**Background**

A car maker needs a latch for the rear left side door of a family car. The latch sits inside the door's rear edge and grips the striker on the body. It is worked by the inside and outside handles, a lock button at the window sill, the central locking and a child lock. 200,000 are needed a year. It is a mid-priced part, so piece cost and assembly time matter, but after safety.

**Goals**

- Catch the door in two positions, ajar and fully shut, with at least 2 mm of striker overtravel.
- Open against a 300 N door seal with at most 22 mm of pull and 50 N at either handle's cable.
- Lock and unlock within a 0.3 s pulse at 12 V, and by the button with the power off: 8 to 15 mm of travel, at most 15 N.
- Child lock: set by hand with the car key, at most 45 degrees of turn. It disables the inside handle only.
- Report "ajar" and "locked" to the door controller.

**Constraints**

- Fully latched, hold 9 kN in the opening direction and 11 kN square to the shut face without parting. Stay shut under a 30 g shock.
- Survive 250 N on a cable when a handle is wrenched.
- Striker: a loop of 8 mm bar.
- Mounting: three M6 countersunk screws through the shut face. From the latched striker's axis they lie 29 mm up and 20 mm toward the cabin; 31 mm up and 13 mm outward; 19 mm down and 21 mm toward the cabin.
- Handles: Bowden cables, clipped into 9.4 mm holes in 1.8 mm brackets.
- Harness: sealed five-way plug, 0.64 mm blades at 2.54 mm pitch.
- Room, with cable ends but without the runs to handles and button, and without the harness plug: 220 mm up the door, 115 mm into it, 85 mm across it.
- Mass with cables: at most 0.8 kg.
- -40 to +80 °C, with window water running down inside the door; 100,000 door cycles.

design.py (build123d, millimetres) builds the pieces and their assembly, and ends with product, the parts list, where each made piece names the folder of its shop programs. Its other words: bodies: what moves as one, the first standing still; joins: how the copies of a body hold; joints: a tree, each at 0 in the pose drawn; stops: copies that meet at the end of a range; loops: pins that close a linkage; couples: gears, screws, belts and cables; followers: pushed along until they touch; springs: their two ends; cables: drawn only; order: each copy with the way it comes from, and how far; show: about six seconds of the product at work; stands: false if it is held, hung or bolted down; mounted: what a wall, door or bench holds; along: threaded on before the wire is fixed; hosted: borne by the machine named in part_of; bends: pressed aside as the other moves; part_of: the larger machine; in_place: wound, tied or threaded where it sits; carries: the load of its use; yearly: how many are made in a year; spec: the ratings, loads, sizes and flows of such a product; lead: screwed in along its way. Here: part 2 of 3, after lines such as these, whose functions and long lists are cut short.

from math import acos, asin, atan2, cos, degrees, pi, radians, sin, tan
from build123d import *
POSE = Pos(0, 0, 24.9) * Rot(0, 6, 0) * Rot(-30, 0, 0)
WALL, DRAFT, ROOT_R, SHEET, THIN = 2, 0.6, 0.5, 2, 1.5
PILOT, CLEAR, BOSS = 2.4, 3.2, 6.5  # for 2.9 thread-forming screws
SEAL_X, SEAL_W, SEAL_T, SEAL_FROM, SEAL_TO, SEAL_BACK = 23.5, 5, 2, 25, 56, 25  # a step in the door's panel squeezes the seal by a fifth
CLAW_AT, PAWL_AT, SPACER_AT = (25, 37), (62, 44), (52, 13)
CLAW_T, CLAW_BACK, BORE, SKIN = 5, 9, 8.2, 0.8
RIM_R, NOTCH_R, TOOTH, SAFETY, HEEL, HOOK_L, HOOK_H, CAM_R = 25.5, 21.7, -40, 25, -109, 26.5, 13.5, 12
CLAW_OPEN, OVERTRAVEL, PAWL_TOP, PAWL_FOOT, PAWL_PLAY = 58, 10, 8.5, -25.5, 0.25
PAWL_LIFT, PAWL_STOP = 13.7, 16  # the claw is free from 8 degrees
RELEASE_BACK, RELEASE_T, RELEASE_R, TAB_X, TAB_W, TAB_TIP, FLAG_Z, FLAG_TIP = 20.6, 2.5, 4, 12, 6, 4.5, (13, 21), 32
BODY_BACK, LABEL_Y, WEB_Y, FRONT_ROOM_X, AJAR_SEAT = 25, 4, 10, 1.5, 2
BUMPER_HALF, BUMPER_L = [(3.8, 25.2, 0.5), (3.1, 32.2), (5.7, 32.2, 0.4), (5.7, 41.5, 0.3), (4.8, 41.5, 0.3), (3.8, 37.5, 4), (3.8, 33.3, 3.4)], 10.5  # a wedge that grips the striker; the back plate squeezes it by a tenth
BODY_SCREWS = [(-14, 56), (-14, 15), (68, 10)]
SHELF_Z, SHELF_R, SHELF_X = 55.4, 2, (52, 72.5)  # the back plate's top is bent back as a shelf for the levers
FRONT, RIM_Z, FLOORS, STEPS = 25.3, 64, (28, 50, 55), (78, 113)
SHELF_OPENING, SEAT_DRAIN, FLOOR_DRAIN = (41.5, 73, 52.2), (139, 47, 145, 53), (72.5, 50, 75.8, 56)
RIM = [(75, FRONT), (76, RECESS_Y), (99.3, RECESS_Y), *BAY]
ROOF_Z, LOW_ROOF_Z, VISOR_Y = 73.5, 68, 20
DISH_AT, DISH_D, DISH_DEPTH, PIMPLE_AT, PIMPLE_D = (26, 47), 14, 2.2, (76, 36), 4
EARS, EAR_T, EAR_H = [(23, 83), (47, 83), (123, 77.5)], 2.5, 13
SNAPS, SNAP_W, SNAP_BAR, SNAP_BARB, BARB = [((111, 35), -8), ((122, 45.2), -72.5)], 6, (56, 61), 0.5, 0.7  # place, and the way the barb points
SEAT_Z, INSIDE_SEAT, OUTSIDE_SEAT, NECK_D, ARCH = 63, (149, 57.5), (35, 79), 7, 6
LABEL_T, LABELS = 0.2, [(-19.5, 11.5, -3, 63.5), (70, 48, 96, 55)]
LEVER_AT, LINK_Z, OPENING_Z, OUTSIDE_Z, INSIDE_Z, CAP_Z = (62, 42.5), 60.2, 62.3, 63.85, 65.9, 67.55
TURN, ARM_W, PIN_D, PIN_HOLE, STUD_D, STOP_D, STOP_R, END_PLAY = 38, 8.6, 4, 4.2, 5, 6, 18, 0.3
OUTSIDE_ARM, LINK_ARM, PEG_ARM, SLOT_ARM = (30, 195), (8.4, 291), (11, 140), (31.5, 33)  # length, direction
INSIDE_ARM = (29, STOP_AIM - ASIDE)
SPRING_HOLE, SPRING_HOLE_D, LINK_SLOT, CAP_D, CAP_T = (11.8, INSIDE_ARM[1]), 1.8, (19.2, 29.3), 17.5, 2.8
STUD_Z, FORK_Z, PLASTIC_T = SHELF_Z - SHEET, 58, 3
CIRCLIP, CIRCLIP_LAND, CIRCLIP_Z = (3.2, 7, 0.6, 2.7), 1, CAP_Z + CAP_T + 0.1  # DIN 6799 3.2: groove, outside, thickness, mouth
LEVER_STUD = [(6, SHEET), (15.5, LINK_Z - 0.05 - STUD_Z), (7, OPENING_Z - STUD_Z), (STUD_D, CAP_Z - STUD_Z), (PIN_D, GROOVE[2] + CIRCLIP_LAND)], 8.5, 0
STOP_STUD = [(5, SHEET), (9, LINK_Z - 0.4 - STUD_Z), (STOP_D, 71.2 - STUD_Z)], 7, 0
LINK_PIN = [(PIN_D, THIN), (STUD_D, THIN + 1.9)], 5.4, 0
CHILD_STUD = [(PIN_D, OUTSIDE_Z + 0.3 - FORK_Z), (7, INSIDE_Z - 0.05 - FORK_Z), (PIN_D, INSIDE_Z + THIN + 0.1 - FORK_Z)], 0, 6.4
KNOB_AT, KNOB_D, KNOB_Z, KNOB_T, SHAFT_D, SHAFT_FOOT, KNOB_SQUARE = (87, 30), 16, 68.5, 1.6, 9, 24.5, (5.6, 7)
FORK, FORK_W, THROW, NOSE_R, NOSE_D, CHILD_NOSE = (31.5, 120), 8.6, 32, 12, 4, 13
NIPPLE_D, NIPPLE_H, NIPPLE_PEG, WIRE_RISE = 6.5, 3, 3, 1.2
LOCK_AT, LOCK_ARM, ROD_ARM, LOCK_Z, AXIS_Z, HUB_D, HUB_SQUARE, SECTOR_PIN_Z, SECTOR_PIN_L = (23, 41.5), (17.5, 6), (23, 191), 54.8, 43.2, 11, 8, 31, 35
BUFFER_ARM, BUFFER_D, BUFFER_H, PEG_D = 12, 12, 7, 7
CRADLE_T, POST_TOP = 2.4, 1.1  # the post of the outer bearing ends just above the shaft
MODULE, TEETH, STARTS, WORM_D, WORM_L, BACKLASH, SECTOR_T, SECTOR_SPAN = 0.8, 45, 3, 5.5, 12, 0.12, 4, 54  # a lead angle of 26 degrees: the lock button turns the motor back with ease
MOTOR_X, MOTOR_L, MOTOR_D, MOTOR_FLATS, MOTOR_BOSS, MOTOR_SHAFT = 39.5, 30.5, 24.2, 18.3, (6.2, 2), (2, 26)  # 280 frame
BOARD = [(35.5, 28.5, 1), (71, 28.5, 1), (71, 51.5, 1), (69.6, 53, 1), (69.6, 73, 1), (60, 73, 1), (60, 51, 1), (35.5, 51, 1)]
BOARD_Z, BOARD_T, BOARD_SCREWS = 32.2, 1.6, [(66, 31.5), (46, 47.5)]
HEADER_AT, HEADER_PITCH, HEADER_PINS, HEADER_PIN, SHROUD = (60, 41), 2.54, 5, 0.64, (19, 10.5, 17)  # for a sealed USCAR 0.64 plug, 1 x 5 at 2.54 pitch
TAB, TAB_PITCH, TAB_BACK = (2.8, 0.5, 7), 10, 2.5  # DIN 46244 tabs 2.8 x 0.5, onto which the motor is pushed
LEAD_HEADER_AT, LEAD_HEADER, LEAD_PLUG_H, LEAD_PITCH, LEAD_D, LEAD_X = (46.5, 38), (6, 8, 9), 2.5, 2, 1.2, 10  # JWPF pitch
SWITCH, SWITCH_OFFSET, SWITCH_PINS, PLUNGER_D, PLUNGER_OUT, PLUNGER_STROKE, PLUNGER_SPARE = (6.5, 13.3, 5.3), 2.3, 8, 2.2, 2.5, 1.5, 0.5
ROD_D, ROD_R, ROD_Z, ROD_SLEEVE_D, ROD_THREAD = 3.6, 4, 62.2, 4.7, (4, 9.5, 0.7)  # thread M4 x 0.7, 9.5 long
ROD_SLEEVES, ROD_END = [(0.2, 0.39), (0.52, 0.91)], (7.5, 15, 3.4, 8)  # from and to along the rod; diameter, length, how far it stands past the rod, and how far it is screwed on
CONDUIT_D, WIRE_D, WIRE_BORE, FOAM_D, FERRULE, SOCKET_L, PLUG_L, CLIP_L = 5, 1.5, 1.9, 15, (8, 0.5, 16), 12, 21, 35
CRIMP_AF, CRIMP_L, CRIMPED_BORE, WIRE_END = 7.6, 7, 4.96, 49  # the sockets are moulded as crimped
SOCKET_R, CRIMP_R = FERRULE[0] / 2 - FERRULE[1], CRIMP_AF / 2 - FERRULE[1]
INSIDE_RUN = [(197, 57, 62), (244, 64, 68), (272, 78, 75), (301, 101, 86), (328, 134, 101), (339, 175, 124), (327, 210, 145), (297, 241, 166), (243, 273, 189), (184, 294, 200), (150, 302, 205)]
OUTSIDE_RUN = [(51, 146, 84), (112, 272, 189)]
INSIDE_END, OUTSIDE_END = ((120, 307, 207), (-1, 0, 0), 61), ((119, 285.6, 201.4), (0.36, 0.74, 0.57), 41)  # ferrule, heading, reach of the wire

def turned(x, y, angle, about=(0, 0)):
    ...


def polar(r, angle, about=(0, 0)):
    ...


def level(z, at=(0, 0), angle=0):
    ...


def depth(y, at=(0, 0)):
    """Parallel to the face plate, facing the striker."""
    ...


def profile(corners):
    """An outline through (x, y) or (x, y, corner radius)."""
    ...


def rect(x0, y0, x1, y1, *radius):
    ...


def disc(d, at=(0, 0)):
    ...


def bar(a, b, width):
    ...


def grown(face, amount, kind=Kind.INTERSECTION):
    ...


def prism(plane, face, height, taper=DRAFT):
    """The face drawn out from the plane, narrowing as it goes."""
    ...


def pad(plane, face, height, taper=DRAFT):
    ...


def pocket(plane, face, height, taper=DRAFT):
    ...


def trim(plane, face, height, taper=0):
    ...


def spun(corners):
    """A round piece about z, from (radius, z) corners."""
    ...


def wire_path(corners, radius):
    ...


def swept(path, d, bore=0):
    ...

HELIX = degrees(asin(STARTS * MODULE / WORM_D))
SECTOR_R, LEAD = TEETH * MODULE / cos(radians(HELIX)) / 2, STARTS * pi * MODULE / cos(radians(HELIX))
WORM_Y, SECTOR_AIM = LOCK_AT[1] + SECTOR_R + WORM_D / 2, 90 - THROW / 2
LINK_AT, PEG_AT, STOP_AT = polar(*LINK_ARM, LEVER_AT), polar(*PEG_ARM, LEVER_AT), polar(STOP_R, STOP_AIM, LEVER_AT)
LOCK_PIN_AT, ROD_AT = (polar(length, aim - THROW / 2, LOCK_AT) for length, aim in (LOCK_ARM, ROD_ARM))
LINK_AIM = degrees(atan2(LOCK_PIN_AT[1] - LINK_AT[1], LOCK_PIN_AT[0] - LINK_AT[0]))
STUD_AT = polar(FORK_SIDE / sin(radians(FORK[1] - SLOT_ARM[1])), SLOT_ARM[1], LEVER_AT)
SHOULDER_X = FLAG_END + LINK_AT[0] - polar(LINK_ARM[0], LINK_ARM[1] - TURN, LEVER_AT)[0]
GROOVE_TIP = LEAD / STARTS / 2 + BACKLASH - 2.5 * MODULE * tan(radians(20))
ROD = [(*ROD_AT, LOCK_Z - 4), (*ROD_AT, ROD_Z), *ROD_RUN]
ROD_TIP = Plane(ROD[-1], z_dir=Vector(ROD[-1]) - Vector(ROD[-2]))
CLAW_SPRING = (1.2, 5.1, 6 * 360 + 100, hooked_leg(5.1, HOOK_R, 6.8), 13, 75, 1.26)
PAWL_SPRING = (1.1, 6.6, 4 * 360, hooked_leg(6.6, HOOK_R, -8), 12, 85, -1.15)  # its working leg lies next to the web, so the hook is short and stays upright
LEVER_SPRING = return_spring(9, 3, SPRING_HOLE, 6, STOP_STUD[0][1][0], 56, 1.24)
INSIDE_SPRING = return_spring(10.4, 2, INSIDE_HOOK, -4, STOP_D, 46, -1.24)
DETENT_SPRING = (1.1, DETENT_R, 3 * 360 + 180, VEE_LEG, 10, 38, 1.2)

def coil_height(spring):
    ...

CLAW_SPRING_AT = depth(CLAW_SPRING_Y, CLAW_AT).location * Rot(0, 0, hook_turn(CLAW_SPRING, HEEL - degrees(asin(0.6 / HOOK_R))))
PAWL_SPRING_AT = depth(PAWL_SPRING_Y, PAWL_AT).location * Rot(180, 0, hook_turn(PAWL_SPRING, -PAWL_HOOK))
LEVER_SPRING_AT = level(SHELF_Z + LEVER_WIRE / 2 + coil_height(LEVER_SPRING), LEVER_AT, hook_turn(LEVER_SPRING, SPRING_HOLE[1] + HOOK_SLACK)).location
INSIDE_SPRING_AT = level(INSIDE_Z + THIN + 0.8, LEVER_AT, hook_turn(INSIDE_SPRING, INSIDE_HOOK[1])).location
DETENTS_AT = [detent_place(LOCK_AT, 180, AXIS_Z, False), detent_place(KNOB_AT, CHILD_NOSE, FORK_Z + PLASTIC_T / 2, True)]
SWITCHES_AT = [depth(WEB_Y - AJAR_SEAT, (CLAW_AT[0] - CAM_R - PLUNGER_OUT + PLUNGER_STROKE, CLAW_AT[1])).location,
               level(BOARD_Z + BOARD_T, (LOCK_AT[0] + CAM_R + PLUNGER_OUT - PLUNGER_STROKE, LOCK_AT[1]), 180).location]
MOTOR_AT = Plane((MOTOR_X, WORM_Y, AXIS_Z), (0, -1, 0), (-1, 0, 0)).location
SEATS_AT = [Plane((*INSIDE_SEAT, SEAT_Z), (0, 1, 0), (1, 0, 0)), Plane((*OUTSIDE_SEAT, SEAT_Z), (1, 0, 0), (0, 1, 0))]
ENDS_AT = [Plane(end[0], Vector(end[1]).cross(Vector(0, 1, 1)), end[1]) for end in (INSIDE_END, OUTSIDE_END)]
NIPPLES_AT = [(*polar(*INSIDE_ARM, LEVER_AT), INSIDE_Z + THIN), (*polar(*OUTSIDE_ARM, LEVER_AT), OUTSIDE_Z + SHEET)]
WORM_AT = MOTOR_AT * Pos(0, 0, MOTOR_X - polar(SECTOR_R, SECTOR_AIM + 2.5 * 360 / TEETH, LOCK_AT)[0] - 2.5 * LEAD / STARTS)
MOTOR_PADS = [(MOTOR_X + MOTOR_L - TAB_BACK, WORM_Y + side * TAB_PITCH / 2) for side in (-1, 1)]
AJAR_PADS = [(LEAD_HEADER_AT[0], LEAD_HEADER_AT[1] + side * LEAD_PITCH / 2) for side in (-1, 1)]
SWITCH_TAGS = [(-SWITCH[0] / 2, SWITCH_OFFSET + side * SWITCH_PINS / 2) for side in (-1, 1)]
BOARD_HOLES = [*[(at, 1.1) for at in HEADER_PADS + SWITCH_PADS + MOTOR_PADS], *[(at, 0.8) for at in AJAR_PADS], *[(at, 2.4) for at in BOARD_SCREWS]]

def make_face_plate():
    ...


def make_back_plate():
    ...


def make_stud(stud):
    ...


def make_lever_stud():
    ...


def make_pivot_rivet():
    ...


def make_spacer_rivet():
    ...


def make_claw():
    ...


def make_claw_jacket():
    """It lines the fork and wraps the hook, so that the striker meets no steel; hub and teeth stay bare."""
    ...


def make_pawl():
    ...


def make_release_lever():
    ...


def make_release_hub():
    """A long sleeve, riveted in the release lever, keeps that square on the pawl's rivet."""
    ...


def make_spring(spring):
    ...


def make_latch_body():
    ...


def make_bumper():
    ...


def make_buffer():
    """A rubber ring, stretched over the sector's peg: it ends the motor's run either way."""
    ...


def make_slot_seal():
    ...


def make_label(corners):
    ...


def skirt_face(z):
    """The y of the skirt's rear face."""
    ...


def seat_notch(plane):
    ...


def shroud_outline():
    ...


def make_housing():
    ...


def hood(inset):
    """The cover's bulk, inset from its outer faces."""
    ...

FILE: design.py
def make_cover():
    under = ROOF_Z - WALL
    with BuildPart() as cover:
        add(hood(0))
        for at in EARS:
            pad(level(RIM_Z), bar(at, (at[0] - (at[0] > 100), at[1] - 3), BOSS), EAR_T, 0)
            pocket(level(RIM_Z), disc(CLEAR, at), EAR_T, 0)
        add(hood(WALL) - prism(level(ROOF_Z, INSIDE_SEAT), rect(-WALL, -12, 12, 12), -10), mode=Mode.SUBTRACT)
        # A visor over the plate's flange, notched for the seal; a wall behind it, which reaches down to the shelf and clears the release flag
        pocket(level(RIM_Z), profile([(8, 15), (98, 15), (98, 32), (76, 32), (76, FRONT), (8, FRONT)]), under - RIM_Z)
        pocket(level(RIM_Z), rect(SEAL_X - 0.5, 15, SEAL_TO + 0.5, FRONT), ROOF_Z - RIM_Z, 0)
        pad(level(under), rect(11, FRONT, 75, FRONT + WALL), RIM_Z - under)
        pad(level(RIM_Z + 1.4), rect(SHELF_X[0], FRONT + 0.1, SHELF_OPENING[1] - 0.3, FRONT + WALL - 0.1), SHELF_Z + 0.3 - RIM_Z - 1.4)
        pocket(level(RIM_Z), rect(SHELF_OPENING[0], 24, SHELF_X[0], 29), 1.6, 0)
        # The rebate for the tongue, a lip that holds the knob down, and a pimple on the roof
        add(prism(level(RIM_Z), grown(profile(RIM), -0.9), 1.4, 0) - prism(level(RIM_Z), rect(SHELF_X[0], 24, SHELF_OPENING[1] - 0.3, 29), 2, 0), mode=Mode.SUBTRACT)
        pocket(level(under - 1), profile([(KNOB_AT[0] + x, y, *r) for x, y, *r in [(-8.4, 15), (8.4, 15), (8.4, KNOB_AT[1] + 6, 5), (-8.4, KNOB_AT[1] + 6, 5)]]), 4, 0)
        pad(level(under, KNOB_AT), rect(-4, 6, 4, 8), KNOB_Z + KNOB_T + 0.3 - under, 0)
        pad(level(ROOF_Z), disc(PIMPLE_D, PIMPLE_AT), 0.8, 40)
        # An arch over the inside cable's plug
        pocket(level(RIM_Z, INSIDE_SEAT), rect(0, -ARCH, 8, ARCH), ARCH)
        for seat in SEATS_AT:
            seat_notch(seat)
        # Snap legs
        for at, aim in SNAPS:
            place, low = level(0, at, aim), SNAP_BAR[0] - 0.15
            leg = profile([(-1.2, RIM_Z + 2), (-0.9, low - 4.8), (-0.1, low - 4.8), (0.25 + SNAP_BARB, low - 0.8), (0.25 + SNAP_BARB, low), (0.1, low), (0.05, RIM_Z + 2)])
            add(prism(place.location * Plane.XZ.offset(-5).location, leg, 10, 0) & prism(level(RIM_Z + 2, at, aim), rect(-4, -SNAP_W / 2, 4, SNAP_W / 2), -16))
        # A boss takes the sector's pin and keeps the lock lever on; fingers lie on the motor and the detent springs, and one shuts the shaft's outer bearing
        low = LOCK_Z + PLASTIC_T + END_PLAY
        pad(level(under), disc(7, LOCK_AT), low - under)
        pad(level(under, LOCK_AT), rect(-1.1, -6.5, 1.1, 6.5), low - under)
        pocket(level(low), disc(PIN_D + 0.1, LOCK_AT), SECTOR_PIN_Z + SECTOR_PIN_L + 0.5 - low, 0)
        pad(level(under), bar((MOTOR_X + 2, WORM_Y - 1), (MOTOR_X + 6, WORM_Y + 2), 2.6), AXIS_Z + MOTOR_FLATS / 2 - under)
        pad(level(LOW_ROOF_Z - WALL, (MOTOR_X - MOTOR_SHAFT[1], WORM_Y)), rect(0, -2.2, CRADLE_T, 2.2), AXIS_Z + POST_TOP - LOW_ROOF_Z + WALL)
        for place, roof, rise in zip(DETENTS_AT, (LOW_ROOF_Z - WALL, under), (0.6, coil_height(DETENT_SPRING) + 0.8)):
            pad(level(roof), disc(2.8, (place.position.X + 4.4, place.position.Y)), place.position.Z + rise - roof)
        # A recess clears the lever stud's end
        pocket(level(under), disc(6, LEVER_AT), 0.8, 20)
        # One rib keeps the outside cable's nipple in its lever, and that lever rests on another
        x, y, z = NIPPLES_AT[1]
        pad(level(under), rect(x - 1, FRONT + 1, x + 1, 57), z + NIPPLE_H + 0.4 - under, 0)
        for start, low in [(FRONT + 1, RIM_Z + 1.4), (FRONT + WALL + 0.3, RIM_Z)]:
            pad(level(under), rect(x - 1, start, x + 1, y - ARM_W / 2), low - under, 0)
        pocket(level(ROOF_Z), disc(DISH_D, DISH_AT), -DISH_DEPTH, 10)
    return cover.part


def lever(thickness, faces, holes):
    """A flat steel lever: a hub and arms, blended."""
    with BuildPart() as piece:
        with BuildSketch():
            add([disc(10.6), *faces])
            offset(amount=1.2)
            offset(amount=-1.2)
            add([disc(STUD_D + 0.1), *holes], mode=Mode.SUBTRACT)
        extrude(amount=thickness)
    return piece.part


def arm(length, angle):
    return bar((0, 0), polar(length, angle), ARM_W)


def make_outside_lever():
    """Its shoulder pushes the peg on the opening lever."""
    shoulder = profile([turned(0, STUD_D / 2 + 0.03, PEG_ARM[1]), (*turned(14.2, STUD_D / 2 + 0.03, PEG_ARM[1]), 1), (*polar(15, 168), 8), polar(14.2, OUTSIDE_ARM[1]), (0, -2)])
    return lever(SHEET, [arm(*OUTSIDE_ARM), shoulder], [disc(PIN_HOLE, polar(*OUTSIDE_ARM))])


def make_opening_lever():
    """One arm rests on the stop stud; the child lock's stud pushes the finger."""
    finger = profile([(*turned(x, y, SLOT_ARM[1]), *r) for x, y, *r in [(0, 4), (7, 4), (11.5, -PIN_D / 2), (22, -PIN_D / 2, 1), (22, -6, 2), (10, -8.5, 10), (0, -4)]])
    pins = [polar(*LINK_ARM), polar(*PEG_ARM)]
    return lever(THIN, [arm(*LINK_ARM), bar((0, 0), pins[1], 7.4), arm(STOP_R - 1, INSIDE_ARM[1]), finger], [*[disc(PIN_D, at) for at in pins], disc(SPRING_HOLE_D, polar(*SPRING_HOLE))])


def make_inside_lever():
    """The stop stud stands between the cable's arm and a short one; the child lock's stud slides in the third."""
    return lever(THIN, [arm(*INSIDE_ARM), arm(STOP_R - 1, OUTSIDE_ARM[1]), arm(*SLOT_ARM)],
                 [disc(PIN_HOLE, polar(*INSIDE_ARM)), bar(polar(15, SLOT_ARM[1]), polar(*SLOT_ARM), PIN_HOLE)])


def make_lever_cap():
    """Held on the lever stud by an E-clip: it keeps the levers on and centres the upper spring."""
    with BuildPart() as cap:
        extrude(disc(CAP_D), amount=CAP_T)
        Hole((LEVER_STUD[0][-1][0] + 0.1) / 2)
    return cap.part


def make_circlip():
    groove, outside, thickness, mouth = CIRCLIP
    with BuildPart() as clip:
        with BuildSketch():
            add(disc(outside))
            add([disc(groove), rect(0, -mouth / 2, outside, mouth / 2)], mode=Mode.SUBTRACT)
        extrude(amount=thickness)
    return clip.part


def make_lock_link():
    x, y, slot = SHOULDER_X - LINK_AT[0], FLAG_TIP - 3 - LINK_AT[1], [polar(r, LINK_AIM) for r in LINK_SLOT]
    with BuildPart() as link:
        with BuildSketch():
            add([disc(9.2), bar(*slot, ARM_W)])
            add(profile([(x, y, 0.6), (0, -4.5), (0, 2), turned(9, -1.8, LINK_AIM), turned(LINK_SLOT[0], -4, LINK_AIM), turned(LINK_SLOT[0], 4, LINK_AIM), (x, y + 4.2)]))  # its shoulder pushes the release flag
            offset(amount=0.8)
            offset(amount=-0.8)
            add([bar(*slot, PIN_HOLE), disc(STUD_D + 0.1)], mode=Mode.SUBTRACT)
        extrude(amount=SHEET)
    return link.part


def square(across, radius):
    return rect(-across / 2, -across / 2, across / 2, across / 2, radius)


def make_lock_lever(staked=True):
    """Its pin runs in the link's slot, and is heat-staked over the link to hold that down."""
    pin, eye, seat, top, head, high = polar(*LOCK_ARM), polar(*ROD_ARM), LINK_Z - 0.1 - LOCK_Z, LINK_Z + SHEET + 0.1 - LOCK_Z, 6.6, 1.1
    with BuildPart() as piece:
        with BuildSketch():
            add([disc(16), bar((0, 0), pin, 7.4), bar((0, 0), eye, 7)])
            add([square(HUB_SQUARE + 0.15, 1.5), disc(ROD_D + 0.25, eye)], mode=Mode.SUBTRACT)
        extrude(amount=PLASTIC_T)
        pad(level(PLASTIC_T), disc(7, pin), seat - PLASTIC_T, 0)
        pocket(level(0), disc(3, pin), seat - 2)
        pad(level(seat), disc(PIN_D, pin), top - seat, 0)
        pad(level(top), disc(head if staked else PIN_D, pin), high if staked else high * (head / PIN_D) ** 2, 0)
    return piece.part


def sector_blank():
    """The worm sector before its teeth are cut: a nose for the detent, a cam for the lock switch, a peg for the buffer, and a hub with a square."""
    aim, top = -90 - THROW / 2, LOCK_Z - AXIS_Z + SECTOR_T / 2
    cam = [turned(CAM_R, -3, aim), turned(CAM_R, 1, aim), turned(CAM_R - 1.4, 2, aim + THROW)]
    web = [(0, -HUB_D / 2 - 1), *[polar(SECTOR_R - 2 * MODULE, side * SECTOR_SPAN / 2) for side in (-1, 1)], (0, HUB_D / 2 + 1)]
    with BuildPart() as blank:
        with BuildSketch():
            add(profile([(0, 0), polar(40, -SECTOR_SPAN / 2), polar(40, SECTOR_SPAN / 2)]))
            Circle(SECTOR_R + MODULE, mode=Mode.INTERSECT)
            add([disc(HUB_D + 2), profile(web), bar((0, 0), (0, NOSE_R), NOSE_D), profile([(0, 0), *cam, (5, 0)])])
        extrude(amount=SECTOR_T)
        pad(level(0), profile([*cam, turned(CAM_R - 3.6, 1.6, aim + THROW), turned(CAM_R - 2.4, -2.4, aim)]), -6)
        pad(level(0), disc(PEG_D, (BUFFER_ARM, 0)), -BUFFER_H)
        pocket(level(SECTOR_T), disc(PEG_D - 2 * WALL, (BUFFER_ARM, 0)), WALL - SECTOR_T - BUFFER_H)
        pad(level(SECTOR_T), disc(HUB_D), top - SECTOR_T)
        pad(level(top), square(HUB_SQUARE, 1.5), PLASTIC_T, 0)
        pocket(level(top + PLASTIC_T), disc(PIN_D + 0.5), -top - PLASTIC_T, 0.5)
    return blank.part


def make_worm_sector():
    pressure = atan2(tan(radians(20)), cos(radians(HELIX)))
    base, twist = SECTOR_R * cos(pressure), degrees(SECTOR_T / 2 * tan(radians(HELIX)) / SECTOR_R)
    roll = lambda r: tan(acos(min(base / r, 1))) - acos(min(base / r, 1))
    half = lambda r: degrees(pi / TEETH / 2 + BACKLASH / SECTOR_R / 2 + roll(r) - roll(SECTOR_R))
    flanks = [[polar(r, side * half(r)) for r in (SECTOR_R + MODULE * k for k in (-1.25, -0.8, -0.2, 0.4, 1.1))] for side in (-1, 1)]
    gap = Wire([*map(Edge.make_spline, ([Vector(p) for p in f] for f in flanks)), *(Edge.make_line(flanks[0][k], flanks[1][k]) for k in (0, -1))])
    cut = Solid.make_loft([Rot(0, 0, -twist) * gap, Pos(0, 0, SECTOR_T) * Rot(0, 0, twist) * gap])
    with BuildPart() as sector:
        add(sector_blank())
        with PolarLocations(0, 8, -3.5 * 360 / TEETH, 8 * 360 / TEETH):
            add(cut, mode=Mode.SUBTRACT)
    return sector.part


def make_worm():
    root, out = WORM_D / 2 - 1.25 * MODULE, WORM_D / 2 + MODULE + 0.2
    wide = GROOVE_TIP / 2 + (out - root) * tan(radians(20))
    section = Plane.XZ * profile([(root, -GROOVE_TIP / 2), (out, -wide), (out, wide), (root, GROOVE_TIP / 2)])
    groove = Solid.sweep(section, Edge.make_helix(LEAD, LEAD, root), is_frenet=True)
    with BuildPart() as worm:
        Cylinder(WORM_D / 2 + MODULE, WORM_L, align=(Align.CENTER, Align.CENTER, Align.MIN), rotation=(0, 0, 90))
        for k in range(-2 * STARTS + 1, int(WORM_L / LEAD * STARTS) + 2):
            add(Pos(0, 0, k * LEAD / STARTS) * groove, mode=Mode.SUBTRACT)
        pocket(level(0), disc(MOTOR_SHAFT[0]), WORM_L, 0)
    return worm.part


def make_motor():
    with BuildPart() as motor:
        pad(level(0), disc(MOTOR_D), -MOTOR_L, 0)
        trim(level(0), rect(-MOTOR_D, -MOTOR_FLATS / 2, MOTOR_D, MOTOR_FLATS / 2), -MOTOR_L)
        pad(level(MOTOR_BOSS[1]), disc(MOTOR_BOSS[0]), -MOTOR_L - 2 * MOTOR_BOSS[1], 0)
        for x in (-TAB_PITCH / 2, TAB_PITCH / 2):  # the sockets in its end cap
            pocket(level(TAB_BACK - MOTOR_L - TAB[1] / 2), rect(x - TAB[0] / 2, -MOTOR_D, x + TAB[0] / 2, -1.5), TAB[1], 0)
        pocket(level(MOTOR_BOSS[1]), disc(MOTOR_SHAFT[0] + 0.05), -MOTOR_L, 0)
    return motor.part


def make_motor_tab():
    w, t, h = TAB
    with BuildPart() as tab:
        pad(Plane.YZ.offset(-t / 2), profile([(-0.45, -2.8), (0.45, -2.8), (0.45, 0), (w / 2, 0), (w / 2, h, 0.8), (-w / 2, h, 0.8), (-w / 2, 0), (-0.45, 0)]), t, 0)
    return tab.part


def make_motor_shaft():
    r, start = MOTOR_SHAFT[0] / 2, (MOTOR_AT.inverse() * WORM_AT).position.Z
    knurl = [(r, start + 1), (r + 0.02, start + 1.5), (r + 0.02, start + 9), (r, start + 9.5)]  # straight ribs 0.1 high, drawn as their mean
    return spun([(0, MOTOR_BOSS[1] - MOTOR_L), (r, MOTOR_BOSS[1] - MOTOR_L), *knurl, (r, MOTOR_SHAFT[1]), (0, MOTOR_SHAFT[1])])


def make_switch():
    with BuildPart() as switch:
        pad(level(0), rect(-SWITCH[0], SWITCH_OFFSET - SWITCH[1] / 2, 0, SWITCH_OFFSET + SWITCH[1] / 2), SWITCH[2], 0)
        for at in SWITCH_TAGS:
            pad(level(0), disc(0.9, at), -2.8, 0)
        pocket(Plane.YZ, disc(PLUNGER_D + 0.1, (0, SWITCH[2] / 2)), -5, 0)
    return switch.part


def make_plunger():
    return spun([(0, 0), (PLUNGER_D / 2, 0, 1), (PLUNGER_D / 2, -5.5), (0, -5.5)])


def plunger_at(switch, pressed):
    return switch * Pos(PLUNGER_OUT - pressed, 0, SWITCH[2] / 2) * Rot(0, 90, 0)


def make_board():
    with BuildPart() as board:
        with BuildSketch():
            add(profile(BOARD))
            add([disc(d, at) for at, d in BOARD_HOLES], mode=Mode.SUBTRACT)
        extrude(amount=BOARD_T)
    return board.part


def make_header():
    """Its pins are moulded in, and its flange lies on the housing's floor; the plug's seal runs in the keyed shroud, and its catch over the ramp."""
    (w, d, h), flange = SHROUD, BOARD_Z - FLOORS[0] - WALL
    with BuildPart() as header:
        pad(level(0), grown(shroud_outline(), 1), -flange, 0)
        pad(level(-flange), shroud_outline(), -h, 0)
        pocket(level(-flange - h), grown(shroud_outline(), -1.2) - rect(w / 2 - 4, -d / 2, w / 2 - 3, 2.4 - d / 2), h - 2, 0)
        pad(Plane.YZ.offset(-1.5), profile([(d / 2, -11), (d / 2 + 1.4, -11), (d / 2 + 1.4, -12), (d / 2, -15)]), 3, 0)
        with BuildSketch(level(3)), GridLocations(HEADER_PITCH, 0, HEADER_PINS, 1):
            Rectangle(HEADER_PIN, HEADER_PIN)
        extrude(amount=-15)
    return header.part


def lead_outline(inset):
    return rect(inset - LEAD_HEADER[0] / 2, inset - LEAD_HEADER[1] / 2, LEAD_HEADER[0] / 2 - inset, LEAD_HEADER[1] / 2 - inset, 1.5 - inset)


def make_lead_header():
    x = LEAD_HEADER[0] / 2
    with BuildPart() as header:
        pad(level(0), lead_outline(0), LEAD_HEADER[2], 0)
        pocket(level(2), lead_outline(0.8), LEAD_HEADER[2], 0)
        pad(Plane.XZ.offset(-1.5), profile([(x, 4.5), (x + SNAP_BARB, 4.5), (x, 6.5)]), 3, 0)
        with BuildSketch(), GridLocations(0, LEAD_PITCH, 1, 2):
            Rectangle(0.5, 0.5)
        extrude(amount=-2.8)
    return header.part


def make_lead_plug():
    x, top = LEAD_HEADER[0] / 2, LEAD_HEADER[2]
    with BuildPart() as plug:
        pad(level(2), lead_outline(0.8), top - 2, 0)
        pad(level(top), lead_outline(0), LEAD_PLUG_H, 0)
        pad(Plane.XZ.offset(-1.5), profile([(x + out, z) for out, z in [(0, top + 2), (1.3, top + 2), (1.3, 3), (0.7, 3), (0.05, 4.45), (0.6, 4.45), (0.6, top + 1), (0, top + 1)]]), 3, 0)  # its catch
    return plug.part


def make_child_lock_lever():
    top = KNOB_Z - FORK_Z
    with BuildPart() as piece:
        with BuildSketch():
            add([disc(SHAFT_D + 2), bar((0, 0), polar(*FORK), FORK_W), bar((0, 0), polar(NOSE_R, CHILD_NOSE + THROW / 2), NOSE_D)])
            add(bar(polar(9.8, FORK[1]), polar(*FORK), PIN_HOLE), mode=Mode.SUBTRACT)
        extrude(amount=PLASTIC_T)
        pad(level(0), disc(SHAFT_D), SHAFT_FOOT - FORK_Z)
        pad(level(PLASTIC_T), disc(SHAFT_D + 2), top - PLASTIC_T)
        pocket(level(SHAFT_FOOT - FORK_Z), disc(4.6), FORK_Z - SHAFT_FOOT + 1)
        pocket(level(top), square(KNOB_SQUARE[0] + 0.15, 0.6), -KNOB_SQUARE[1] - 0.5)
    return piece.part


def make_child_lock_knob():
    with BuildPart() as knob:
        add(spun([(0, 0), (KNOB_D / 2, 0), (KNOB_D / 2, KNOB_T, 0.6), (KNOB_D / 2 - 2.3, KNOB_T), (KNOB_D / 2 - 2.5, 2.9, 0.5), (0, 2.9)]))
        pocket(level(2.9), rect(-4.5, -1.5, 4.5, 1.5), -2, 0)  # turned with the car's key
        pad(level(0), square(KNOB_SQUARE[0], 0.6), -KNOB_SQUARE[1])
        pocket(level(-KNOB_SQUARE[1]), disc(2.2), KNOB_SQUARE[1] - 1)
    return knob.part

def make_child_lock_stud():
    """Riveted loosely in the inside lever's slot."""
    return make_stud(CHILD_STUD)


def make_lock_rod():
    with BuildPart() as rod:
        add(swept(wire_path(ROD, ROD_R), ROD_D))
        pad(ROD_TIP, disc(ROD_THREAD[0]), -ROD_THREAD[1], 0)
    return rod.part


def make_rod_sleeve(ends):
    return swept(wire_path(ROD, ROD_R).trim(*ends), ROD_SLEEVE_D, ROD_D - 0.07)


def make_rod_end(bore=ROD_THREAD[0]):
    """The lock button, screwed on."""
    d, length, top, screwed = ROD_END
    r, mouth, clear = d / 2, top - length, ROD_THREAD[0] / 2 + 0.4
    return spun([(0, 2.2), (bore / 2, 2.2), (bore / 2, -screwed), (clear, -screwed - 0.1), (clear + 0.1, mouth), (r, mouth, 0.4), (r - 0.2, top, 1), (0, top)])


def make_seat_plug():
    """The conduit's end at the latch: its groove straddles the housing's wall."""
    neck, bore = NECK_D / 2, CRIMPED_BORE / 2
    return spun([(WIRE_BORE / 2 + 0.4, -4), (5, -4), (5, -2.25), (neck, -2.15), (neck, 0.05), (5.5, 0.15), (5.5, 1.5), (SOCKET_R, PLUG_L - FERRULE[2]), (SOCKET_R, PLUG_L - CRIMP_L - 0.3), (CRIMP_R, PLUG_L - CRIMP_L), (CRIMP_R, PLUG_L), (bore, PLUG_L), (bore - 0.1, PLUG_L - SOCKET_L), (WIRE_BORE / 2, PLUG_L - SOCKET_L)])


def make_handle_clip():
    """The conduit's end at a handle: pushed into a 9.4 hole in the handle's 1.8 bracket, which is slit at the side for the wire, until its two wings spring out."""
    bore, collar = CRIMPED_BORE / 2, FERRULE[2]
    with BuildPart() as clip:
        add(spun([(bore, 0), (CRIMP_R, 0), (CRIMP_R, CRIMP_L), (SOCKET_R, CRIMP_L + 0.3), (SOCKET_R, collar), (6.2, collar + 0.1), (6.2, collar + 1.9), (3, collar + 2.1), (2.6, 28), (1.9, 29), (1.9, 31), (2.7, 32, 1), (2.5, CLIP_L), (WIRE_BORE / 2 + 0.2, CLIP_L), (WIRE_BORE / 2 - 0.03, SOCKET_L), (bore - 0.1, SOCKET_L)]))
        for side in (-1, 1):
            pad(Plane.XZ.offset(-1.4), profile([(side * x, z) for x, z in [(2, 28.5), (3.6, 28), (5.7, 20.15), (4.4, 19.95), (3, 25.6), (2, 25.6)]]), 2.8, 0)
            pad(Plane.YZ.offset(-0.7), profile([(side * y, z) for y, z in [(2, 28), (3, 27.5), (4.6, 22), (4.6, collar + 1), (2, collar + 1)]]), 1.4, 0)
    return clip.part


def make_ferrule():
    """A tube, crimped to a hexagon at the conduit's end."""
    d, wall, length = FERRULE
    with BuildPart() as ferrule:
        for inset, mode in [(0, Mode.ADD), (wall, Mode.SUBTRACT)]:
            with BuildSketch(level(length - CRIMP_L)):
                Circle(d / 2 - inset)
                RegularPolygon(CRIMP_AF / 2 - inset, 6, major_radius=False, mode=Mode.INTERSECT)
            extrude(amount=CRIMP_L, mode=mode)
            extrude(disc(d - 2 * inset), amount=length - CRIMP_L, mode=mode)
    return ferrule.part


def make_lever_nipple():
    return spun([(0, -NIPPLE_PEG), (PIN_D / 2, -NIPPLE_PEG), (PIN_D / 2, 0), (NIPPLE_D / 2, 0), (NIPPLE_D / 2, NIPPLE_H, 0.8), (0, NIPPLE_H)])


def make_handle_nipple():
    with BuildPart() as nipple:
        Cylinder(3, 9, rotation=(90, 0, 0))
        pad(level(0), disc(3), -5.5, 0)
        pad(level(0), disc(WIRE_D), -WIRE_END, 0)  # the steel wire's end, which slides in the clip, drawn as part of the nipple
    return nipple.part


def make_wire_boot():
    return spun([(1.35, -3.2), (1.35, -5.5), (0.65, -5.5), (0.65, -15), (3.4, -15, 0.8), (4.3, -10, 2), (3.6, -7.5, 1), (2.4, -7), (2.4, -3.2)])


def conduit(k):
    """The run of the inside (0) or outside (1) cable: out of its plug, through its sleeve, and on into the handle's clip."""
    seat, end, run = SEATS_AT[k], ENDS_AT[k], [Vector(p) for p in (INSIDE_RUN, OUTSIDE_RUN)[k]]
    sleeve, start, stop = Edge.make_spline(run) if len(run) > 2 else Edge.make_line(*run), seat.offset(PLUG_L + 2).origin, end.offset(-4).origin
    return [Edge.make_line(seat.offset(PLUG_L - SOCKET_L).origin, start), Edge.make_spline([start, run[0]], [seat.z_dir, sleeve % 0]), sleeve,
            Edge.make_spline([run[-1], stop], [sleeve % 1, end.z_dir]), Edge.make_line(stop, end.offset(SOCKET_L).origin)]


def make_conduit(k):
    return swept(Wire(conduit(k)), CONDUIT_D, WIRE_BORE + 0.3)


def make_sleeve(k):
    return swept(conduit(k)[2], FOAM_D, CONDUIT_D - 0.5)


def make_screw(d, length):
    return spun([(0, -length), (0.1 * d, -length), (d / 2, 0.8 * d - length), (d / 2, 0), (0.95 * d, 0), (0.95 * d, 0.48 * d), (0.62 * d, 0.83 * d), (0, 0.83 * d)])


def make_pin(length):
    return spun([(0, 0), (PIN_D / 2 - 0.4, 0), (PIN_D / 2, 0.4), (PIN_D / 2, length - 0.4), (PIN_D / 2 - 0.4, length), (0, length)])


def on(plane):
    return POSE * plane.location


if __name__ == "__main__":
    pivot, link_pin, detent_spring, screw, board_screw, tab = make_pivot_rivet(), make_stud(LINK_PIN), make_spring(DETENT_SPRING), make_screw(2.9, 13), make_screw(2.2, 6.5), make_motor_tab()
    switch, plunger, plug, clip, ferrule, lever_nipple, handle_nipple = make_switch(), make_plunger(), make_seat_plug(), make_handle_clip(), make_ferrule(), make_lever_nipple(), make_handle_nipple()
    backward = Rot(180, 0, 0)
    assembly = Compound(children=[
        POSE * make_face_plate(),  # Face plate-1
        *[on(depth(0, at)) * backward * pivot for at in (CLAW_AT, PAWL_AT)],  # Pivot rivet
        on(depth(0, SPACER_AT)) * backward * make_spacer_rivet(),  # Spacer rivet-1
        on(depth(CLAW_BACK, CLAW_AT)) * make_claw(),  # Claw-1
        on(depth(CLAW_BACK, CLAW_AT)) * make_claw_jacket(),  # Claw jacket-1
        on(depth(CLAW_BACK, PAWL_AT)) * make_pawl(),  # Pawl-1
        on(depth(RELEASE_BACK, PAWL_AT)) * make_release_lever(),  # Release lever-1
        on(depth(RELEASE_BACK, PAWL_AT)) * make_release_hub(),  # Release hub-1
        POSE * CLAW_SPRING_AT * make_spring(CLAW_SPRING),  # Claw spring-1
        POSE * PAWL_SPRING_AT * make_spring(PAWL_SPRING),  # Pawl spring-1
        POSE * make_latch_body(),  # Latch body-1
        on(depth(WEB_Y + WALL + BUMPER_L)) * make_bumper(),  # Bumper-1
        POSE * make_back_plate(),  # Back plate-1
        POSE * make_slot_seal(),  # Slot seal-1
        POSE * make_housing(),  # Housing-1
        POSE * make_cover(),  # Cover-1
        on(depth(LABEL_Y)) * make_label(LABELS[0]),  # Body label-1
        on(level(ROOF_Z)) * make_label(LABELS[1]),  # Cover label-1
        *[on(depth(skirt_face(z) + 0.02, (x, z))) * backward * screw for x, z in BODY_SCREWS],  # Screw
        *[on(level(RIM_Z + EAR_T, at)) * screw for at in EARS],  # Screw
        *[on(level(BOARD_Z + BOARD_T, at)) * board_screw for at in BOARD_SCREWS],  # Board screw
        on(level(STUD_Z, LEVER_AT)) * make_lever_stud(),  # Lever stud-1
        on(level(STUD_Z, STOP_AT)) * make_stud(STOP_STUD),  # Stop stud-1
        on(level(SECTOR_PIN_Z, LOCK_AT)) * make_pin(SECTOR_PIN_L),  # Sector pin-1
        on(level(OPENING_Z, LEVER_AT)) * make_opening_lever(),  # Opening lever-1
        on(level(OPENING_Z + THIN, LINK_AT)) * backward * link_pin,  # Link pin-1
        on(level(OPENING_Z, PEG_AT)) * link_pin,  # Link pin-2
        on(level(OUTSIDE_Z, LEVER_AT)) * make_outside_lever(),  # Outside lever-1
        on(level(INSIDE_Z, LEVER_AT)) * make_inside_lever(),  # Inside lever-1
        on(level(CAP_Z, LEVER_AT)) * make_lever_cap(),  # Lever cap-1
        on(level(CIRCLIP_Z, LEVER_AT)) * make_circlip(),  # Circlip-1
        POSE * LEVER_SPRING_AT * make_spring(LEVER_SPRING),  # Lever spring-1
        POSE * INSIDE_SPRING_AT * make_spring(INSIDE_SPRING),  # Inside lever spring-1
        on(level(LINK_Z, LINK_AT)) * make_lock_link(),  # Lock link-1
        on(level(LOCK_Z, LOCK_AT, -THROW / 2)) * make_lock_lever(),  # Lock lever-1
        on(level(AXIS_Z - SECTOR_T / 2, LOCK_AT, SECTOR_AIM)) * make_worm_sector(),  # Worm sector-1
        on(level(AXIS_Z - SECTOR_T / 2, polar(BUFFER_ARM, SECTOR_AIM, LOCK_AT))) * make_buffer(),  # Buffer-1
        POSE * WORM_AT * make_worm(),  # Worm-1
        POSE * MOTOR_AT * make_motor(),  # Motor-1
        POSE * MOTOR_AT * make_motor_shaft(),  # Motor shaft-1
        *[POSE * place * detent_spring for place in DETENTS_AT],  # Detent spring
        on(level(FORK_Z, KNOB_AT)) * make_child_lock_lever(),  # Child lock lever-1
        on(level(KNOB_Z, KNOB_AT)) * make_child_lock_knob(),  # Child lock knob-1
        on(level(FORK_Z, STUD_AT)) * make_child_lock_stud(),  # Child lock stud-1
        on(level(BOARD_Z)) * make_board(),  # Board-1
        on(level(BOARD_Z, HEADER_AT)) * make_header(),  # Header-1
        *[on(level(BOARD_Z + BOARD_T, at)) * tab for at in MOTOR_PADS],  # Motor tab
        on(level(BOARD_Z + BOARD_T, LEAD_HEADER_AT)) * make_lead_header(),  # Lead header-1
        on(level(BOARD_Z + BOARD_T, LEAD_HEADER_AT)) * make_lead_plug(),  # Lead plug-1
        *[POSE * place * switch for place in SWITCHES_AT],  # Switch
        *[POSE * plunger_at(place, pressed) * plunger for place, pressed in zip(SWITCHES_AT, (PLUNGER_STROKE, PLUNGER_STROKE - 1.4))],  # Switch plunger
        POSE * make_lock_rod(),  # Lock rod-1
        POSE * make_rod_sleeve(ROD_SLEEVES[0]),  # Lower rod sleeve-1
        POSE * make_rod_sleeve(ROD_SLEEVES[1]),  # Upper rod sleeve-1
        on(ROD_TIP) * make_rod_end(),  # Rod end-1
        *[on(seat) * plug for seat in SEATS_AT],  # Seat plug
        *[on(end) * clip for end in ENDS_AT],  # Handle clip
        *[on(seat.offset(PLUG_L - FERRULE[2])) * ferrule for seat in SEATS_AT],  # Ferrule
        *[on(end.offset(FERRULE[2])) * backward * ferrule for end in ENDS_AT],  # Ferrule
        *[POSE * Pos(at) * lever_nipple for at in NIPPLES_AT],  # Lever nipple
        *[on(place.offset(end[2])) * handle_nipple for place, end in zip(ENDS_AT, (INSIDE_END, OUTSIDE_END))],  # Handle nipple
        on(ENDS_AT[0].offset(INSIDE_END[2])) * make_wire_boot(),  # Wire boot-1
        POSE * make_conduit(0),  # Inside conduit-1
        POSE * make_conduit(1),  # Outside conduit-1
        POSE * make_sleeve(0),  # Long sleeve-1
        POSE * make_sleeve(1),  # Short sleeve-1
    ])


def point(x, y, z):
    return [round(v, 3) for v in (POSE * Pos(x, y, z)).position]


def way(x, y, z):
    return [round(v, 5) for v in (POSE * Pos(x, y, z)).position - POSE.position]


def hinge(name, base, at, axis, *span, **more):
    return {"name": name, "type": "hinge", "on": base, "moves": name, "at": point(*at), "axis": way(*axis), **({"range": list(span)} if span else {}), **more}


def slide(name, place, *span, **more):
    return {"name": name, "type": "slide", "on": "frame", "moves": name, "at": point(*place.position), "axis": way(*place.z_axis.direction), "range": list(span), **more}


def torsion(copy, spring, place, body):
    rest = Pos(*turned(spring[1], spring[4], spring[2]), -coil_height(spring))
    return {"copy": copy, "from": ["frame", point(*(place * rest).position)], "to": [body, point(*(place * Pos(spring[3][0])).position)]}


def cable(d, finish, *stations):
    return {"d": d, "finish": finish, "through": [[body, point(*at), way(*Vector(heading).normalized())] for body, at, heading in stations]}


def bowden(k, name):
    """The inner wire, from the lever's nipple through the conduit to the handle's."""
    end, nipple, mouth = ENDS_AT[k], Vector(NIPPLES_AT[k]) + (0, 0, WIRE_RISE), SEATS_AT[k].offset(-4).origin
    run = [("frame", edge @ (n / count), edge % (n / count)) for edge, count in zip(conduit(k)[1:], (3, (18, 1)[k], 2, 1)) for n in range(count)]
    pull = (mouth - nipple).normalized()
    return cable(WIRE_D, "steel", (name + " lever", nipple + pull * NIPPLE_D / 2, pull), ("frame", mouth - pull * 6, pull), ("frame", mouth, SEATS_AT[k].z_dir), *run,
                 (name + " handle", end.offset((INSIDE_END, OUTSIDE_END)[k][2] - WIRE_END).origin + end.z_dir * (14, 20)[k], end.z_dir))


def leads():
    """The ajar switch's two leads, potted on its pins: through the slit in the housing's rim, along its front wall, and into their plug."""
    top = BOARD_Z + BOARD_T + LEAD_HEADER[2] + LEAD_PLUG_H
    for side, tag, (x, y) in zip((-1, 1), SWITCH_TAGS, AJAR_PADS):
        start, slit, run = (SWITCHES_AT[0] * Pos(*tag, -2.8)).position, RIM_Z - 1.35 - 0.65 * side, 49.5 - 0.7 * side
        yield cable(LEAD_D, "grey plastic", ("frame", start, BACK), ("frame", (LEAD_X - 1, 19 - side, 52), UP), ("frame", (LEAD_X, 24, slit), BACK), ("frame", (LEAD_X, 27.5, slit), BACK),
                    ("frame", (LEAD_X + 4 - side, 29.5, 56), DOWN), ("frame", (22, 29.5, run), (1, 0, 0)), ("frame", (38, 31, run), (1, 0.3, 0)), ("frame", (x, y, top), DOWN))


def made(name, material, finish, **more):
    return {name: {"folder": name.lower().replace(" ", "_"), "material": material, "finish": finish, **more}}


def bought(name, what, material, finish, **more):
    return {name: {"bought": what, "material": material, "finish": finish, **more}}


def put(copies, side, travel, **more):
    return {"put": copies.split(", "), "from": way(*side), "travel": travel, **more}


UP, DOWN, BACK, FORE = (0, 0, 1), (0, 0, -1), (0, 1, 0), (0, -1, 0)
BLACK, WHITE, POM, PBT = "#1e1e1e plastic", "#f0efe6 plastic", "acetal (POM)", "PBT-GF30"
MOTOR, MICROSWITCH = "DC motor 280 frame 12 V 4.5 A stall 45 mNm, with PTC cut-out, plug-in sockets and knurled shaft", "sealed subminiature microswitch 12 V 0.1 A"
CASE_STEEL, SPRING_STEEL = "case-hardening steel 16MnCr5", "stainless spring steel 301"
PULLS = [2 * length * sin(radians(TURN / 2)) for length, _ in (INSIDE_ARM, OUTSIDE_ARM)]
BOWDENS = [("Inside conduit", "Long sleeve"), ("Outside conduit", "Short sleeve")]
MOTOR_TURN = THROW * TEETH / STARTS
SET = {"motor": 0, "child lock": 0}  # the detents hold these while a handle is pulled

OPEN, INSIDE, OUTSIDE = {"opening lever": TURN}, {"inside lever": TURN}, {"outside lever": TURN}
REST = dict.fromkeys(OPEN | INSIDE | OUTSIDE, 0)
ROD_THREADS = {"d": ROD_THREAD[0], "pitch": ROD_THREAD[2]}

product = {
    "name": "Car door latch with electric lock actuator",
    "yearly": 200000,
    "pieces": {
        **made("Face plate", "structural steel S355", "#c4c5b6 zinc flake"),
        **made("Back plate", "structural steel S355", "#8f7c58 zinc"),
        **made("Pivot rivet", "bolt steel 23MnB4", "zinc steel", set=True),
        **made("Spacer rivet", "cold-heading steel C10C", "zinc steel", set=True),
        **made("Claw", "alloy steel 42CrMo4", "#6f6f6a zinc flake"),
        **made("Claw jacket", "TPU", BLACK),
        **made("Pawl", CASE_STEEL, "#5c5140 zinc"),
        **made("Release lever", CASE_STEEL, "#303030 zinc"),
        **made("Release hub", "cold-heading steel C10C", "zinc steel", set=True),
        **made("Claw spring", SPRING_STEEL, "stainless steel"),
        **made("Pawl spring", SPRING_STEEL, "stainless steel"),
        **made("Lever spring", SPRING_STEEL, "stainless steel"),
        **made("Inside lever spring", SPRING_STEEL, "stainless steel"),
        **made("Detent spring", SPRING_STEEL, "stainless steel", flexible=True),
        **made("Latch body", PBT, BLACK),
        **made("Bumper", "rubber EPDM", "black rubber"),
        **made("Buffer", "rubber EPDM", "black rubber"),
        **made("Slot seal", "rubber EPDM", "#3c3c3a rubber"),
        **made("Housing", PBT, WHITE),
        **made("Cover", PBT, "#333333 plastic"),
        **made("Body label", "PET", "white plastic"),
        **made("Cover label", "PET", "white plastic"),
        **made("Lever stud", "cold-heading steel C10C", "zinc steel", set=True),
        **made("Stop stud", "cold-heading steel C10C", "zinc steel", set=True),
        **made("Link pin", "cold-heading steel C10C", "zinc steel", set=True),
        **made("Lever cap", "structural steel S355", "zinc steel"),
        **made("Opening lever", CASE_STEEL, "zinc steel"),
        **made("Outside lever", CASE_STEEL, "zinc steel"),
        **made("Inside lever", CASE_STEEL, "zinc steel"),
        **made("Lock link", CASE_STEEL, "zinc steel"),
        **made("Lock lever", POM, WHITE, set=True),
        **made("Worm sector", POM, "#e6dfc4 plastic"),
        **made("Worm", "brass C360", "brass"),
        **made("Child lock lever", POM, "#75654a plastic"),
        **made("Child lock knob", POM, "#e4e0d4 plastic"),
        **made("Child lock stud", "cold-heading steel C10C", "zinc steel", set=True),
        **made("Board", "FR4", "green plastic"),
        **made("Lock rod", "bolt steel 23MnB4", "zinc steel", threads=[ROD_THREADS | {"male": True, "from": list(ROD[-1]), "to": list(ROD_TIP.offset(-ROD_THREAD[1]).origin)}]),
        **made("Rod end", POM, "#3a3a3a plastic", threads=[ROD_THREADS | {"male": False, "from": [0, 0, -ROD_END[3]], "to": [0, 0, 1]}]),
        **made("Seat plug", POM, "#cfcbc0 plastic"),
        **made("Handle clip", POM, BLACK),
        **made("Ferrule", "stainless steel 304", "stainless steel", set=True),
        **made("Wire boot", "rubber EPDM", "#3c3c3a rubber"),
        "Screw": {"bought": "TAPPING 2.9x13"},
        "Board screw": {"bought": "TAPPING 2.2x6.5"},
        "Circlip": {"bought": "DIN6799 3.2", "material": SPRING_STEEL, "finish": "stainless steel"},
        "Sector pin": {"bought": "ISO2338 4x35", "material": "stainless steel 303", "finish": "stainless steel"},
        **bought("Motor", MOTOR, "steel", "zinc steel", grams=42),
        **bought("Motor shaft", MOTOR, "steel", "steel"),
        **bought("Switch", MICROSWITCH, PBT, BLACK, grams=0.7),
        **bought("Switch plunger", MICROSWITCH, POM, "red plastic", grams=0.05),
        **bought("Header", "pin header 1 x 5, sealed automotive connector, USCAR 0.64, pitch 2.54, 12 V 7 A", PBT, BLACK, grams=3),
        **bought("Motor tab", "solder tab DIN 46244 2.8 x 0.5, tinned", "brass", "tin"),
        **bought("Lead header", "pin header 1 x 2, sealed connector JWPF, 3 A", PBT, WHITE, grams=0.4),
        **bought("Lead plug", "sealed connector JWPF, 2 crimp terminals, 3 A", PBT, WHITE, grams=0.4),
        **bought("Lever nipple", "Bowden inner wire's peg nipple, cast on", "zinc", "zinc"),
        **bought("Handle nipple", "Bowden inner wire's barrel nipple 6 x 9, cast on, with acetal jacket", "zinc", "#e8e8e2 plastic"),
        **bought("Lower rod sleeve", "heat-shrink tube 4.8 / 2.4, short", "LDPE", "#4a4a4a plastic"),
        **bought("Upper rod sleeve", "heat-shrink tube 4.8 / 2.4, long", "LDPE", "#4a4a4a plastic"),
        **bought("Inside conduit", "lined Bowden conduit 5 mm, long", "PVC", "#2c2c2c plastic", flexible=True, grams=32),
        **bought("Outside conduit", "lined Bowden conduit 5 mm, short", "PVC", "#2c2c2c plastic", flexible=True, grams=14),
        **bought("Long sleeve", "EPDM foam tube 15 x 4.5, long", "foam", "#484848 rubber"),
        **bought("Short sleeve", "EPDM foam tube 15 x 4.5, short", "foam", "#484848 rubber"),
    },
    "bodies": {
        "frame": ["Face plate-1"],
        "claw": ["Claw-1", "Claw jacket-1"],
        "pawl": ["Pawl-1"],
        "release": ["Release lever-1", "Release hub-1"],
        "opening lever": ["Opening lever-1", "Link pin-1", "Link pin-2"],
        "outside lever": ["Outside lever-1", "Lever nipple-2"],
        "inside lever": ["Inside lever-1", "Lever nipple-1"],
        "link": ["Lock link-1"],
        "stud": ["Child lock stud-1"],
        "child lock": ["Child lock lever-1", "Child lock knob-1"],
        "lock": ["Worm sector-1", "Lock lever-1", "Buffer-1"],
        "motor": ["Motor shaft-1", "Worm-1"],
        "rod": ["Lock rod-1", "Lower rod sleeve-1", "Upper rod sleeve-1", "Rod end-1"],
        "ajar switch": ["Switch plunger-1"],
        "lock switch": ["Switch plunger-2"],
        "inside handle": ["Handle nipple-1", "Wire boot-1"],
        "outside handle": ["Handle nipple-2"],
    },
    "joins": [
        *[[rivet, plate, "stake"] for rivet in ("Pivot rivet-1", "Pivot rivet-2", "Spacer rivet-1") for plate in ("Face plate-1", "Back plate-1")],
        ["Lever stud-1", "Back plate-1", "stake"], ["Circlip-1", "Lever stud-1", "snap"], ["Stop stud-1", "Back plate-1", "stake"], ["Release hub-1", "Release lever-1", "stake"],
        ["Link pin-1", "Opening lever-1", "stake"], ["Link pin-2", "Opening lever-1", "stake"], ["Claw jacket-1", "Claw-1", "overmould"],
        ["Slot seal-1", "Face plate-1", "glue"], ["Body label-1", "Latch body-1", "glue"], ["Cover label-1", "Cover-1", "glue"],
        ["Housing-1", "Latch body-1", "snap"], ["Cover-1", "Housing-1", "snap"], ["Lead plug-1", "Lead header-1", "snap"],
        ["Worm-1", "Motor shaft-1", "press"],
        *[[part, "Board-1", "solder"] for part in ("Header-1", "Switch-2", "Motor tab-1", "Motor tab-2", "Lead header-1")],
        ["Lower rod sleeve-1", "Lock rod-1", "press"], ["Upper rod sleeve-1", "Lock rod-1", "press"],  # shrunk on hot
        ["Ferrule-1", "Seat plug-1", "crimp"], ["Ferrule-2", "Seat plug-2", "crimp"], ["Ferrule-3", "Handle clip-1", "crimp"], ["Ferrule-4", "Handle clip-2", "crimp"],
        *[[f"{end}-{k}", conduit + "-1", "crimp"] for k, (conduit, _) in enumerate(BOWDENS, 1) for end in ("Seat plug", "Handle clip")],  # the ferrule's crimp squeezes the socket onto the conduit
        *[[sleeve + "-1", conduit + "-1", "press"] for conduit, sleeve in BOWDENS], ["Wire boot-1", "Handle nipple-1", "press"], ["Buffer-1", "Worm sector-1", "press"],  # stretched over
    ],
    "joints": [
        hinge("claw", "frame", (CLAW_AT[0], 6, CLAW_AT[1]), FORE, -OVERTRAVEL, CLAW_OPEN, after=SET | OPEN),
        hinge("pawl", "frame", (PAWL_AT[0], 6, PAWL_AT[1]), FORE, 0, PAWL_STOP),
        hinge("release", "frame", (PAWL_AT[0], RELEASE_BACK - 1, PAWL_AT[1]), FORE, 0, PAWL_STOP),
        hinge("opening lever", "frame", (*LEVER_AT, OPENING_Z + 0.7), DOWN, 0, TURN, after=SET),
        hinge("outside lever", "frame", (*LEVER_AT, OUTSIDE_Z + 1), DOWN, 0, TURN, after=SET | OPEN, holds_by="hand"),
        hinge("inside lever", "frame", (*LEVER_AT, INSIDE_Z + 0.7), DOWN, 0, TURN, after=SET | OPEN),
        hinge("child lock", "frame", (*KNOB_AT, 45), DOWN, 0, THROW, after=REST, holds_by=["Detent spring-2", "Child lock lever-1"]),
        hinge("lock", "frame", (*LOCK_AT, AXIS_Z), UP, 0, THROW, holds_by=["Detent spring-1", "Worm sector-1"]),
        hinge("motor", "frame", (MOTOR_X, WORM_Y, AXIS_Z), (1, 0, 0), 0, MOTOR_TURN, after=REST),
        hinge("link", "opening lever", (*LINK_AT, LINK_Z + 1), UP),
        {"name": "rod", "type": "turn-slide", "on": "frame", "moves": "rod", "at": point(*ROD[-1]), "axis": way(*Vector(ROD_TIP.z_dir.X, ROD_TIP.z_dir.Y).normalized()), "about": way(*UP), "hosted": True},  # the button's hole in the door's trim
        {"name": "stud", "type": "slide", "on": "inside lever", "moves": "stud", "at": point(*STUD_AT, INSIDE_Z + 1), "axis": way(*polar(1, SLOT_ARM[1]), 0), "range": [-0.5, 16]},
        slide("ajar switch", plunger_at(SWITCHES_AT[0], PLUNGER_STROKE), -PLUNGER_SPARE, PLUNGER_STROKE),
        slide("lock switch", plunger_at(SWITCHES_AT[1], 0.1), 0.1 - PLUNGER_STROKE - PLUNGER_SPARE, 0.1),
        slide("inside handle", ENDS_AT[0].offset(INSIDE_END[2]).location, 0, PULLS[0]),
        slide("outside handle", ENDS_AT[1].offset(OUTSIDE_END[2]).location, 0, PULLS[1]),
    ],
    "loops": [
        {"between": ["link", "lock"], "type": "slot", "at": point(*LOCK_PIN_AT, LINK_Z + 1), "axis": way(*UP), "along": way(*polar(1, LINK_AIM), 0)},
        {"between": ["child lock", "stud"], "type": "slot", "at": point(*STUD_AT, FORK_Z + 1.5), "axis": way(*UP), "along": way(*polar(1, FORK[1]), 0)},
        {"between": ["rod", "lock"], "at": point(*ROD_AT, LOCK_Z + 1.5), "axis": way(*UP)},
    ],
    "couples": [
        {"follows": "lock", "drive": "motor", "ratio": STARTS / TEETH, "between": ["Worm sector-1", "Worm-1"]},
        {"follows": "inside handle", "drive": "inside lever", "ratio": PULLS[0] / TURN, "cable": True},
        {"follows": "outside handle", "drive": "outside lever", "ratio": PULLS[1] / TURN, "cable": True},
    ],
